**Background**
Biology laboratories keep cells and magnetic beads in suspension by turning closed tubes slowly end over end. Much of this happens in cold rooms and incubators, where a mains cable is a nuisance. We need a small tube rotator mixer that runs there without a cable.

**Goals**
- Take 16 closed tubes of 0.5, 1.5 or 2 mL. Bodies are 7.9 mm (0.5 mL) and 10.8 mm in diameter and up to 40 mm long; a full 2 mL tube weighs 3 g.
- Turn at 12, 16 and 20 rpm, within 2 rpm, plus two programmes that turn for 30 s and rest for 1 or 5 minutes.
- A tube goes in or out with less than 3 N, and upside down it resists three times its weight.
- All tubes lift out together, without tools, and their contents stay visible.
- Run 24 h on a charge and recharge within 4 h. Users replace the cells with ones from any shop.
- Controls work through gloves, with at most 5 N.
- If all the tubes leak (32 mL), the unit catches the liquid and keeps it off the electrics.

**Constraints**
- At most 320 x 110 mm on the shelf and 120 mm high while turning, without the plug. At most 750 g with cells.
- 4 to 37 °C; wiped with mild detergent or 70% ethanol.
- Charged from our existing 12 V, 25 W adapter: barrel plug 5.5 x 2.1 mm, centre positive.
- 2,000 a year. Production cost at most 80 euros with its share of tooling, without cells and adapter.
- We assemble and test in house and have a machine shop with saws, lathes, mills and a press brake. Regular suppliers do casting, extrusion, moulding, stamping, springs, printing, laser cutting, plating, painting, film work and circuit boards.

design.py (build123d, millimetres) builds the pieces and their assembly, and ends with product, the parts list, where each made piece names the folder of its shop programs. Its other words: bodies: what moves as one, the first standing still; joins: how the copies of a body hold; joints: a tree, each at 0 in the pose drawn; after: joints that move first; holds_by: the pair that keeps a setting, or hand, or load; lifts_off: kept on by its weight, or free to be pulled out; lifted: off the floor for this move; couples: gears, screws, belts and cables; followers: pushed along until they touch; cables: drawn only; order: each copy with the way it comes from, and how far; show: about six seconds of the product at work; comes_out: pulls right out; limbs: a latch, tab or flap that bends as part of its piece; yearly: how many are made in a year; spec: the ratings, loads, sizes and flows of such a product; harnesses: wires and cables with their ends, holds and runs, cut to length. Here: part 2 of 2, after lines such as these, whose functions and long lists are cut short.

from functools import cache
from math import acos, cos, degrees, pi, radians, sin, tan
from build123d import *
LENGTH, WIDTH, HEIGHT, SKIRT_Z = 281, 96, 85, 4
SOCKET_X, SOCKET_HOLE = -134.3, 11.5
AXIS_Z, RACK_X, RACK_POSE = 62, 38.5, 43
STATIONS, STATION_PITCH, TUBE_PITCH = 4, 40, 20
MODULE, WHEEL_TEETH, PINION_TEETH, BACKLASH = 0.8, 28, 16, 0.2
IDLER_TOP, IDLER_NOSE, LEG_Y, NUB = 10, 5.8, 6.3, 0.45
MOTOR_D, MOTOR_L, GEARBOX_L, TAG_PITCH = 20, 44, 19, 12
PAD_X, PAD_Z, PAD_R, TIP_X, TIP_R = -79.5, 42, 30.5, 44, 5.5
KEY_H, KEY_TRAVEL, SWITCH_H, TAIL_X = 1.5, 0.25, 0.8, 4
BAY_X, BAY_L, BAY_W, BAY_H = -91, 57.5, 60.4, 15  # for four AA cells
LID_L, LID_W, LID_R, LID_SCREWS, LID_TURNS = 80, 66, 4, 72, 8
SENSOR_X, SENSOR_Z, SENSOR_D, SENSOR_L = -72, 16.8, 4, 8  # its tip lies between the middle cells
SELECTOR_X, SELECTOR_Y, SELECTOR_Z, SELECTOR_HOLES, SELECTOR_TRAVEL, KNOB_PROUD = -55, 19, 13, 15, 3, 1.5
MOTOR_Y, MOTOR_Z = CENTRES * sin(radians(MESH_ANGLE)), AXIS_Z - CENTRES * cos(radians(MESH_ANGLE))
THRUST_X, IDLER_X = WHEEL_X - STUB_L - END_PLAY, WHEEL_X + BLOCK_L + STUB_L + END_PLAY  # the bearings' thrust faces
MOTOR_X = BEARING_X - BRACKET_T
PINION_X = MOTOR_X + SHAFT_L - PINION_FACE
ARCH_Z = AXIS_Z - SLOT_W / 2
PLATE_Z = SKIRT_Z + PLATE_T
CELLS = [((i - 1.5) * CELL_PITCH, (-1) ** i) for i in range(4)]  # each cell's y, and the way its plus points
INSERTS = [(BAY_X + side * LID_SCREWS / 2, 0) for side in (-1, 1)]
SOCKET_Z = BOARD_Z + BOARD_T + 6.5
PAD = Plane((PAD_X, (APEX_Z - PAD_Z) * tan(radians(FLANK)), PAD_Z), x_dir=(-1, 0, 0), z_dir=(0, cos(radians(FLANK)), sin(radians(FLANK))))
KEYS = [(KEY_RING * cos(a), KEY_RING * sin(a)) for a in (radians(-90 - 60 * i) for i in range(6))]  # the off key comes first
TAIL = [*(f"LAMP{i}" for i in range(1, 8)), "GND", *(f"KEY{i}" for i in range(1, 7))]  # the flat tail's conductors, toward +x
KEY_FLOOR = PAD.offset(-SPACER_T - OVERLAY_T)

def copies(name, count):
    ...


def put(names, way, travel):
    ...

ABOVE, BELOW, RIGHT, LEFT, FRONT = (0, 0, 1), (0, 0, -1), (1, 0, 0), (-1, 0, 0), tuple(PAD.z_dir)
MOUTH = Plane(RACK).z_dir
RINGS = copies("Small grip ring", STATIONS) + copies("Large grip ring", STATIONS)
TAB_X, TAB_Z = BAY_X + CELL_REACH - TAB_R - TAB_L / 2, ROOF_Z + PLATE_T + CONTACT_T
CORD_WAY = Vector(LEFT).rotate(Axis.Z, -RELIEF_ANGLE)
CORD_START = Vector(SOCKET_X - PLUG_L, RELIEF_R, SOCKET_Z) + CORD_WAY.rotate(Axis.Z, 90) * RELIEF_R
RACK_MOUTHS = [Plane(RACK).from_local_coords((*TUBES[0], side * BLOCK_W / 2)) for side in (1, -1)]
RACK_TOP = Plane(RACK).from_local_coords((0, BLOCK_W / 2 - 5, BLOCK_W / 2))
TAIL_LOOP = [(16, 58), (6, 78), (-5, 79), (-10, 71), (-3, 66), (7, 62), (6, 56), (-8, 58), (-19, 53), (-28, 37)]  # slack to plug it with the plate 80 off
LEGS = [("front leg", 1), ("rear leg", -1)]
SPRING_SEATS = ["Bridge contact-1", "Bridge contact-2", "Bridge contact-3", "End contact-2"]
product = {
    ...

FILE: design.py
    "joints": [
        {"name": "motor", "type": "hinge", "on": "base", "moves": "pinion", "at": [PINION_X, MOTOR_Y, MOTOR_Z], "axis": RIGHT},
        {"name": "rack", "type": "turn-slide", "on": "base", "moves": "rack", "at": [RACK_X, 0, AXIS_Z], "axis": ABOVE, "about": RIGHT, "range": [0, 45], "comes_out": True, "lifts_off": True},
        {"name": "plug", "type": "slide", "on": "base", "moves": "plug", "at": [SOCKET_X, 0, SOCKET_Z], "axis": LEFT, "range": [0, 15], "comes_out": True},
        {"name": "idler", "type": "slide", "on": "base", "moves": "idler", "at": [IDLER_X, 0, AXIS_Z], "axis": ABOVE, "range": [0, 38], "comes_out": True, "after": {"rack.slide": 45},
         "holds_by": ["Idler bearing-1", "Housing-1"]},
        *[{"name": f"lid screw {i}", "type": "screw", "on": "base", "moves": f"lid screw {i}", "at": [x, y, SKIRT_Z], "axis": BELOW, "pitch": 0.5, "range": [0, LID_TURNS * 360], "comes_out": True, "lifted": True}
          for i, (x, y) in enumerate(INSERTS, 1)],
        {"name": "lid", "type": "slide", "on": "base", "moves": "lid", "at": [BAY_X, 0, SKIRT_Z], "axis": BELOW, "range": [0, 10], "comes_out": True, "lifted": True,
         "after": {f"lid screw {i}": LID_TURNS * 360 for i in (1, 2)}, "holds_by": ["Lid screw-1", "Battery lid-1"]},
        {"name": "selector", "type": "slide", "on": "base", "moves": "selector", "at": [SELECTOR_X, SELECTOR_Y, SELECTOR_Z], "axis": [0, 1, 0], "range": [0, SELECTOR_TRAVEL], "lifted": True, "after": {"lid": 10}},
        *[{"name": f"key {i}", "type": "slide", "on": "base", "moves": f"key {i}", "at": KEY_FLOOR.from_local_coords(spot), "axis": -PAD.z_dir, "range": [0, KEY_TRAVEL]}
          for i, spot in enumerate(KEYS, 1)],
    ],
    "limbs": [{"name": name, "of": "Idler bearing-1", "box": [[side * 7.5 - 1.5, -25, -3], [side * 7.5 + 1.5, ARCH_Z - AXIS_Z, 4]],
               "at": [IDLER_X, -side * (LEG_Y + 0.7), ARCH_Z], "axis": [side, 0, 0], "range": [0, 3]} for name, side in LEGS],
    "followers": [{"joint": name, "between": [name, "Housing-1"], "toward": -1} for name, _ in LEGS],
    "couples": [{"follows": "rack.turn", "drive": "motor", "ratio": -PINION_TEETH / WHEEL_TEETH, "between": ["Gearwheel-1", "Pinion-1"]}],
    "order": [
        {"group": "drive", "steps": [
            {"put": ["Gearmotor-1", "Motor shaft-1"]}, put("Motor bracket-1", RIGHT, 30), put(copies("Motor screw", 2), RIGHT, 15),
            put("Drive bearing-1", RIGHT, 15), put("Pinion-1", RIGHT, 15), put("Push-on ring-1", RIGHT, 10)]},
        {"group": "keypad", "steps": [
            {"put": ["Key board-1"]}, *[put([f"Key switch-{i}", f"Key stem-{i}"], FRONT, 5) for i in range(1, 7)], put("Key spacer-1", FRONT, 5), put("Overlay-1", FRONT, 5)]},
        {"group": "board", "steps": [{"put": ["Main board-1"]}, put("Socket-1", ABOVE, 10)]},
        *[{"group": f"contact {i}", "steps": [{"put": [seat]}, put(f"Cell spring-{i}", (way, 0, 0), 10)]} for i, (seat, (_, way)) in enumerate(zip(SPRING_SEATS, CELLS), 1)],
        {"group": "bottom", "steps": [
            {"put": ["Bottom plate-1"]}, put(copies("Insert", 2), BELOW, 10), put("End contact-1", BELOW, 30), *[put(f"@contact {i}", BELOW, 30) for i in range(1, 5)],
            put("Cell sensor-1", ABOVE, 15), put("Selector-1, Selector knob-1", ABOVE, 20), put(copies("Selector screw", 2), ABOVE, 20), put("@board", ABOVE, 15), put(copies("Board screw", 4), ABOVE, 20)]},
        {"group": "rack", "steps": [
            {"put": ["Block-1"]}, put(RINGS[:STATIONS], MOUTH, 10), put(RINGS[STATIONS:], -MOUTH, 10),
            put("Gearwheel-1", LEFT, 10), put("Lock washer-1", LEFT, 10), put("Rack screw-1", LEFT, 20),
            put("Journal-1", RIGHT, 10), put("Lock washer-2", RIGHT, 10), put("Rack screw-2", RIGHT, 20)]},
        {"put": ["Housing-1"]},
        {"put": ["@drive"], "path": [[-4.5, 0, 0], [0, 0, -75]]}, put(copies("Bracket screw", 2), BELOW, 45),
        put("@keypad", FRONT, 15),
        put("@bottom", BELOW, 45), put(copies("Plate screw", 6), BELOW, 15), put(copies("Foot", 4), BELOW, 5),
        put(copies("Cell", 4), BELOW, 25), put("Battery lid-1", BELOW, 10), put(copies("Lid screw", 2), BELOW, 10),
        put("Idler bearing-1", ABOVE, 50), put("@rack", ABOVE, 55), put("Plug-1", LEFT, 20),
    ],
    "harnesses": [
        {"name": "Battery lead", "after": "Board screw-4",
         "ends": {"board": {"board": "Main board-1", "ref": "J2"},
                  "plus": {"on": "End contact-1", "by": "solder", "at": [TAB_X, CELLS[0][0], TAB_Z], "out": ABOVE},
                  "minus": {"on": "End contact-2", "by": "solder", "at": [TAB_X, CELLS[-1][0], TAB_Z], "out": ABOVE},
                  "sensor": {"on": "Cell sensor-1", "by": "lead", "at": [SENSOR_X, 0, SENSOR_Z + SENSOR_L], "out": ABOVE, "row": [0, 1, 0], "pitch": 1.5},
                  "selector": {"on": "Selector-1", "by": "solder", "at": [SELECTOR_X, SELECTOR_Y - 1.5, SELECTOR_Z + 8], "out": ABOVE, "row": [0, 1, 0], "pitch": 3}},
         "runs": [["board", 55, [-68, 6, 28], [-66, -14, 29], "plus"], ["board", 28, [-69, 18, 29], "minus"], ["board", 35, [-66, 14, 28], [-58, 16, 28], "selector"], ["board", 26, [-70, 5, 31], "sensor"]],
         "wires": [["PACK", "board.4", "plus.1", "AWG26 red", 0.95], ["GND", "board.6", "minus.1", "AWG26 black", 0.95],
                   ["GND", "board.3", "selector.1", "AWG26 grey", 0.001], ["SELECT", "board.5", "selector.2", "AWG26 yellow", 0.001],
                   ["HEAT", "board.1", "sensor.1", "AWG28 white", 0.001], ["GND", "board.2", "sensor.2", "AWG28 brown", 0.001]]},
        # Its polarity turns the rack the way that keeps the gearwheel down in its seat
        {"name": "Motor lead", "after": "Bracket screw-2",  # soldered to the motor before that goes in
         "ends": {"motor": {"on": "Gearmotor-1", "by": "solder", "at": [MOTOR_X - MOTOR_L - 3, MOTOR_Y, MOTOR_Z], "out": LEFT, "row": [0, 1, 0], "pitch": TAG_PITCH},
                  "board": {"board": "Main board-1", "ref": "J3"}},
         "runs": [{"via": ["motor", 120, [-110, 6, 46], [-114, 14, 56], [-118, 4, 76], [-122, -10, 66], "board"], "cover": "twisted"}],
         "wires": [["VBAT", "board.1", "motor.1", "AWG26 red", 0.1], ["MOTOR", "board.2", "motor.2", "AWG26 blue", 0.1]]},
        {"name": "Keypad tail", "after": "@keypad",  # plugged into the key board before that is bonded in
         "ends": {"keys": {"board": "Key board-1", "ref": "J1", "keyed": "the tail's two ends are alike, and either way round joins the same pins"}, "board": {"board": "Main board-1", "ref": "J4"}},
         "runs": [["keys", 150, *[[PAD_X - TAIL_X, y, z] for y, z in TAIL_LOOP], "board"]],
         "cables": [{"kind": "FFC 14-way 0.5 pitch", "from": "keys", "to": "board",
                     "cores": [[net, str(len(TAIL) - i), str(i + 1), "white", 0.005] for i, net in enumerate(TAIL)]}]},
        {"name": "Adapter cord",  # the mains adapter at its far end is left out
         "ends": {"plug": {"on": "Socket-1", "drawn": "Plug-1", "by": "barrel", "at": CORD_START, "out": CORD_WAY},
                  "adapter": {"by": "open", "at": [226, 62, 1.8], "out": [-0.6, 0.8, 0]}},
         "runs": [["plug", 505, [-173, 35, 25], [-145, 75, 4], [-40, 120, 1.8], [120, 132, 1.8], [193, 100, 1.8], "adapter"]],
         "cables": [{"kind": "2x0.5 black DC cable", "d": 3.5, "from": "plug", "to": "adapter", "cores": [["+12V", "1", "1", "red", 0.7], ["GND", "2", "2", "black", 0.7]]}]},
    ],
    "spec": {
        "size": [None, WIDTH, None], "grams": 650, "volts": 12, "watts": 20, "run_hours": 30, "rpm": 20, "range_c": [2, 42], "meets": ["water", "ethanol"], "wetted": [],
        "mates": [["Block-1", "tube 1.5 hole"], ["Block-1", "tube 2 hole"], ["Block-1", "tube 0.5 hole"]],
        "work": [{"drive": "motor", "by": "motor", "out": "rack.turn", "travel": 360 * PINION_TEETH / WHEEL_TEETH, "newtons": 50, "rated": 50}],  # a full rack needs about 7
        "acts": [
            {"act": "lift", "joint": "rack.slide", "from": 0, "to": 45, "grip": "Block-1", "at": RACK_TOP, "hold": "Housing-1",
             "by": [], "curve": [[0, 2.1], [45, 2.1]], "source": "worked"},
            {"act": "tube into hole", "mate": "tube 1.5", "from": 0, "to": 38, "hold": "Block-1", "at": RACK_MOUTHS[0],
             "by": ["Small grip ring-1"], "curve": [[0, 0], [18, 0], [21, 1.3], [23, 1.1], [38, 1.1]], "source": "worked"},
            {"act": "tube into hole", "mate": "tube 0.5", "from": 0, "to": 28, "hold": "Block-1", "at": RACK_MOUTHS[1],
             "by": ["Large grip ring-1"], "curve": [[0, 0], [14, 0], [17, 1], [19, 0.8], [28, 0.8]], "source": "worked"},
            {"act": "seat the rack", "joint": "rack.slide", "from": 45, "to": 0, "grip": "Block-1", "at": RACK_TOP, "hold": "Housing-1",
             "by": [], "curve": [[45, -2.1], [0, -2.1]], "source": "worked"},
            {"act": "key press", "joint": "key 2", "from": 0, "to": KEY_TRAVEL, "grip": "Key stem-2", "at": KEY_FLOOR.from_local_coords((*KEYS[1], KEY_H)), "hold": "Housing-1",  # through the overlay
             "by": ["key dome", "the overlay's pillow"], "curve": [[0, 0.4], [0.15, 3.3], [0.22, 3.1], [KEY_TRAVEL, 4.1]], "source": "worked"},
            {"act": "tube from hole", "mate": "tube 1.5", "from": 0, "to": 38, "hold": "Block-1", "at": RACK_MOUTHS[0],
             "by": ["Small grip ring-1"], "curve": [[0, 1.4], [2, 1.1], [17, 1.1], [20, 0], [38, 0]], "source": "worked"},  # with four tubes on the ring; one alone drags a third as much
            {"act": "plug in the adapter", "joint": "plug", "from": 15, "to": 0, "grip": "Plug-1", "at": [SOCKET_X - 14, 0, SOCKET_Z], "hold": "Housing-1",
             "by": ["the socket's contact spring"], "curve": [[15, 0], [8, 0], [6, 9], [4, 6], [0, 6]], "source": "usual for such a socket"},
            {"act": "unclip the idler bearing", "joint": "idler", "from": 0, "to": 38, "grip": "Idler bearing-1", "at": [IDLER_X - IDLER_NOSE + 1, 0, ARCH_Z], "hold": "Housing-1",
             "by": [["Idler bearing-1", "Housing-1"]], "curve": [[0, 0], [0.25, 0], [0.9, 2.5], [1.5, 0.6], [27, 0.01], [38, 0.01]], "source": "worked"},
            *[{"act": "undo a lid screw with the screwdriver", "joint": f"lid screw {i}", "from": 0, "to": LID_TURNS * 360, "grip": f"Lid screw-{i}", "at": [x, y, SKIRT_Z - 2], "hold": "Housing-1",
               "by": [[f"Lid screw-{i}", "Battery lid-1"]], "curve": [[0, 250], [30, 5], [LID_TURNS * 360, 5]], "source": "usual for M3 in an insert"} for i, (x, y) in enumerate(INSERTS, 1)],
            {"act": "let the lid drop out", "joint": "lid", "from": 0, "to": 10, "grip": "Battery lid-1", "at": [BAY_X, 0, SKIRT_Z], "hold": "Housing-1",
             "by": [], "curve": [[0, -0.1], [10, -0.1]], "source": "worked"},  # the base is turned over for the lid and the selector
            {"act": "set the capacity selector", "joint": "selector", "from": 0, "to": SELECTOR_TRAVEL, "grip": "Selector knob-1",
             "at": [SELECTOR_X, SELECTOR_Y - SELECTOR_TRAVEL / 2, PLATE_Z - KNOB_PROUD / 2], "hold": "Housing-1",
             "by": ["the switch's detent"], "curve": [[0, 0], [0.7, 2], [1.5, 0.5], [SELECTOR_TRAVEL, 0.5]], "source": "usual for such a switch"},
        ],
    },
    "show": [{"move": {"key 2": KEY_TRAVEL}, "seconds": 0.3}, {"move": {"key 2": 0}, "light": True, "seconds": 0.3},
             {"move": {"motor": -720 * WHEEL_TEETH / PINION_TEETH}, "seconds": 6, "steady": True}],
}
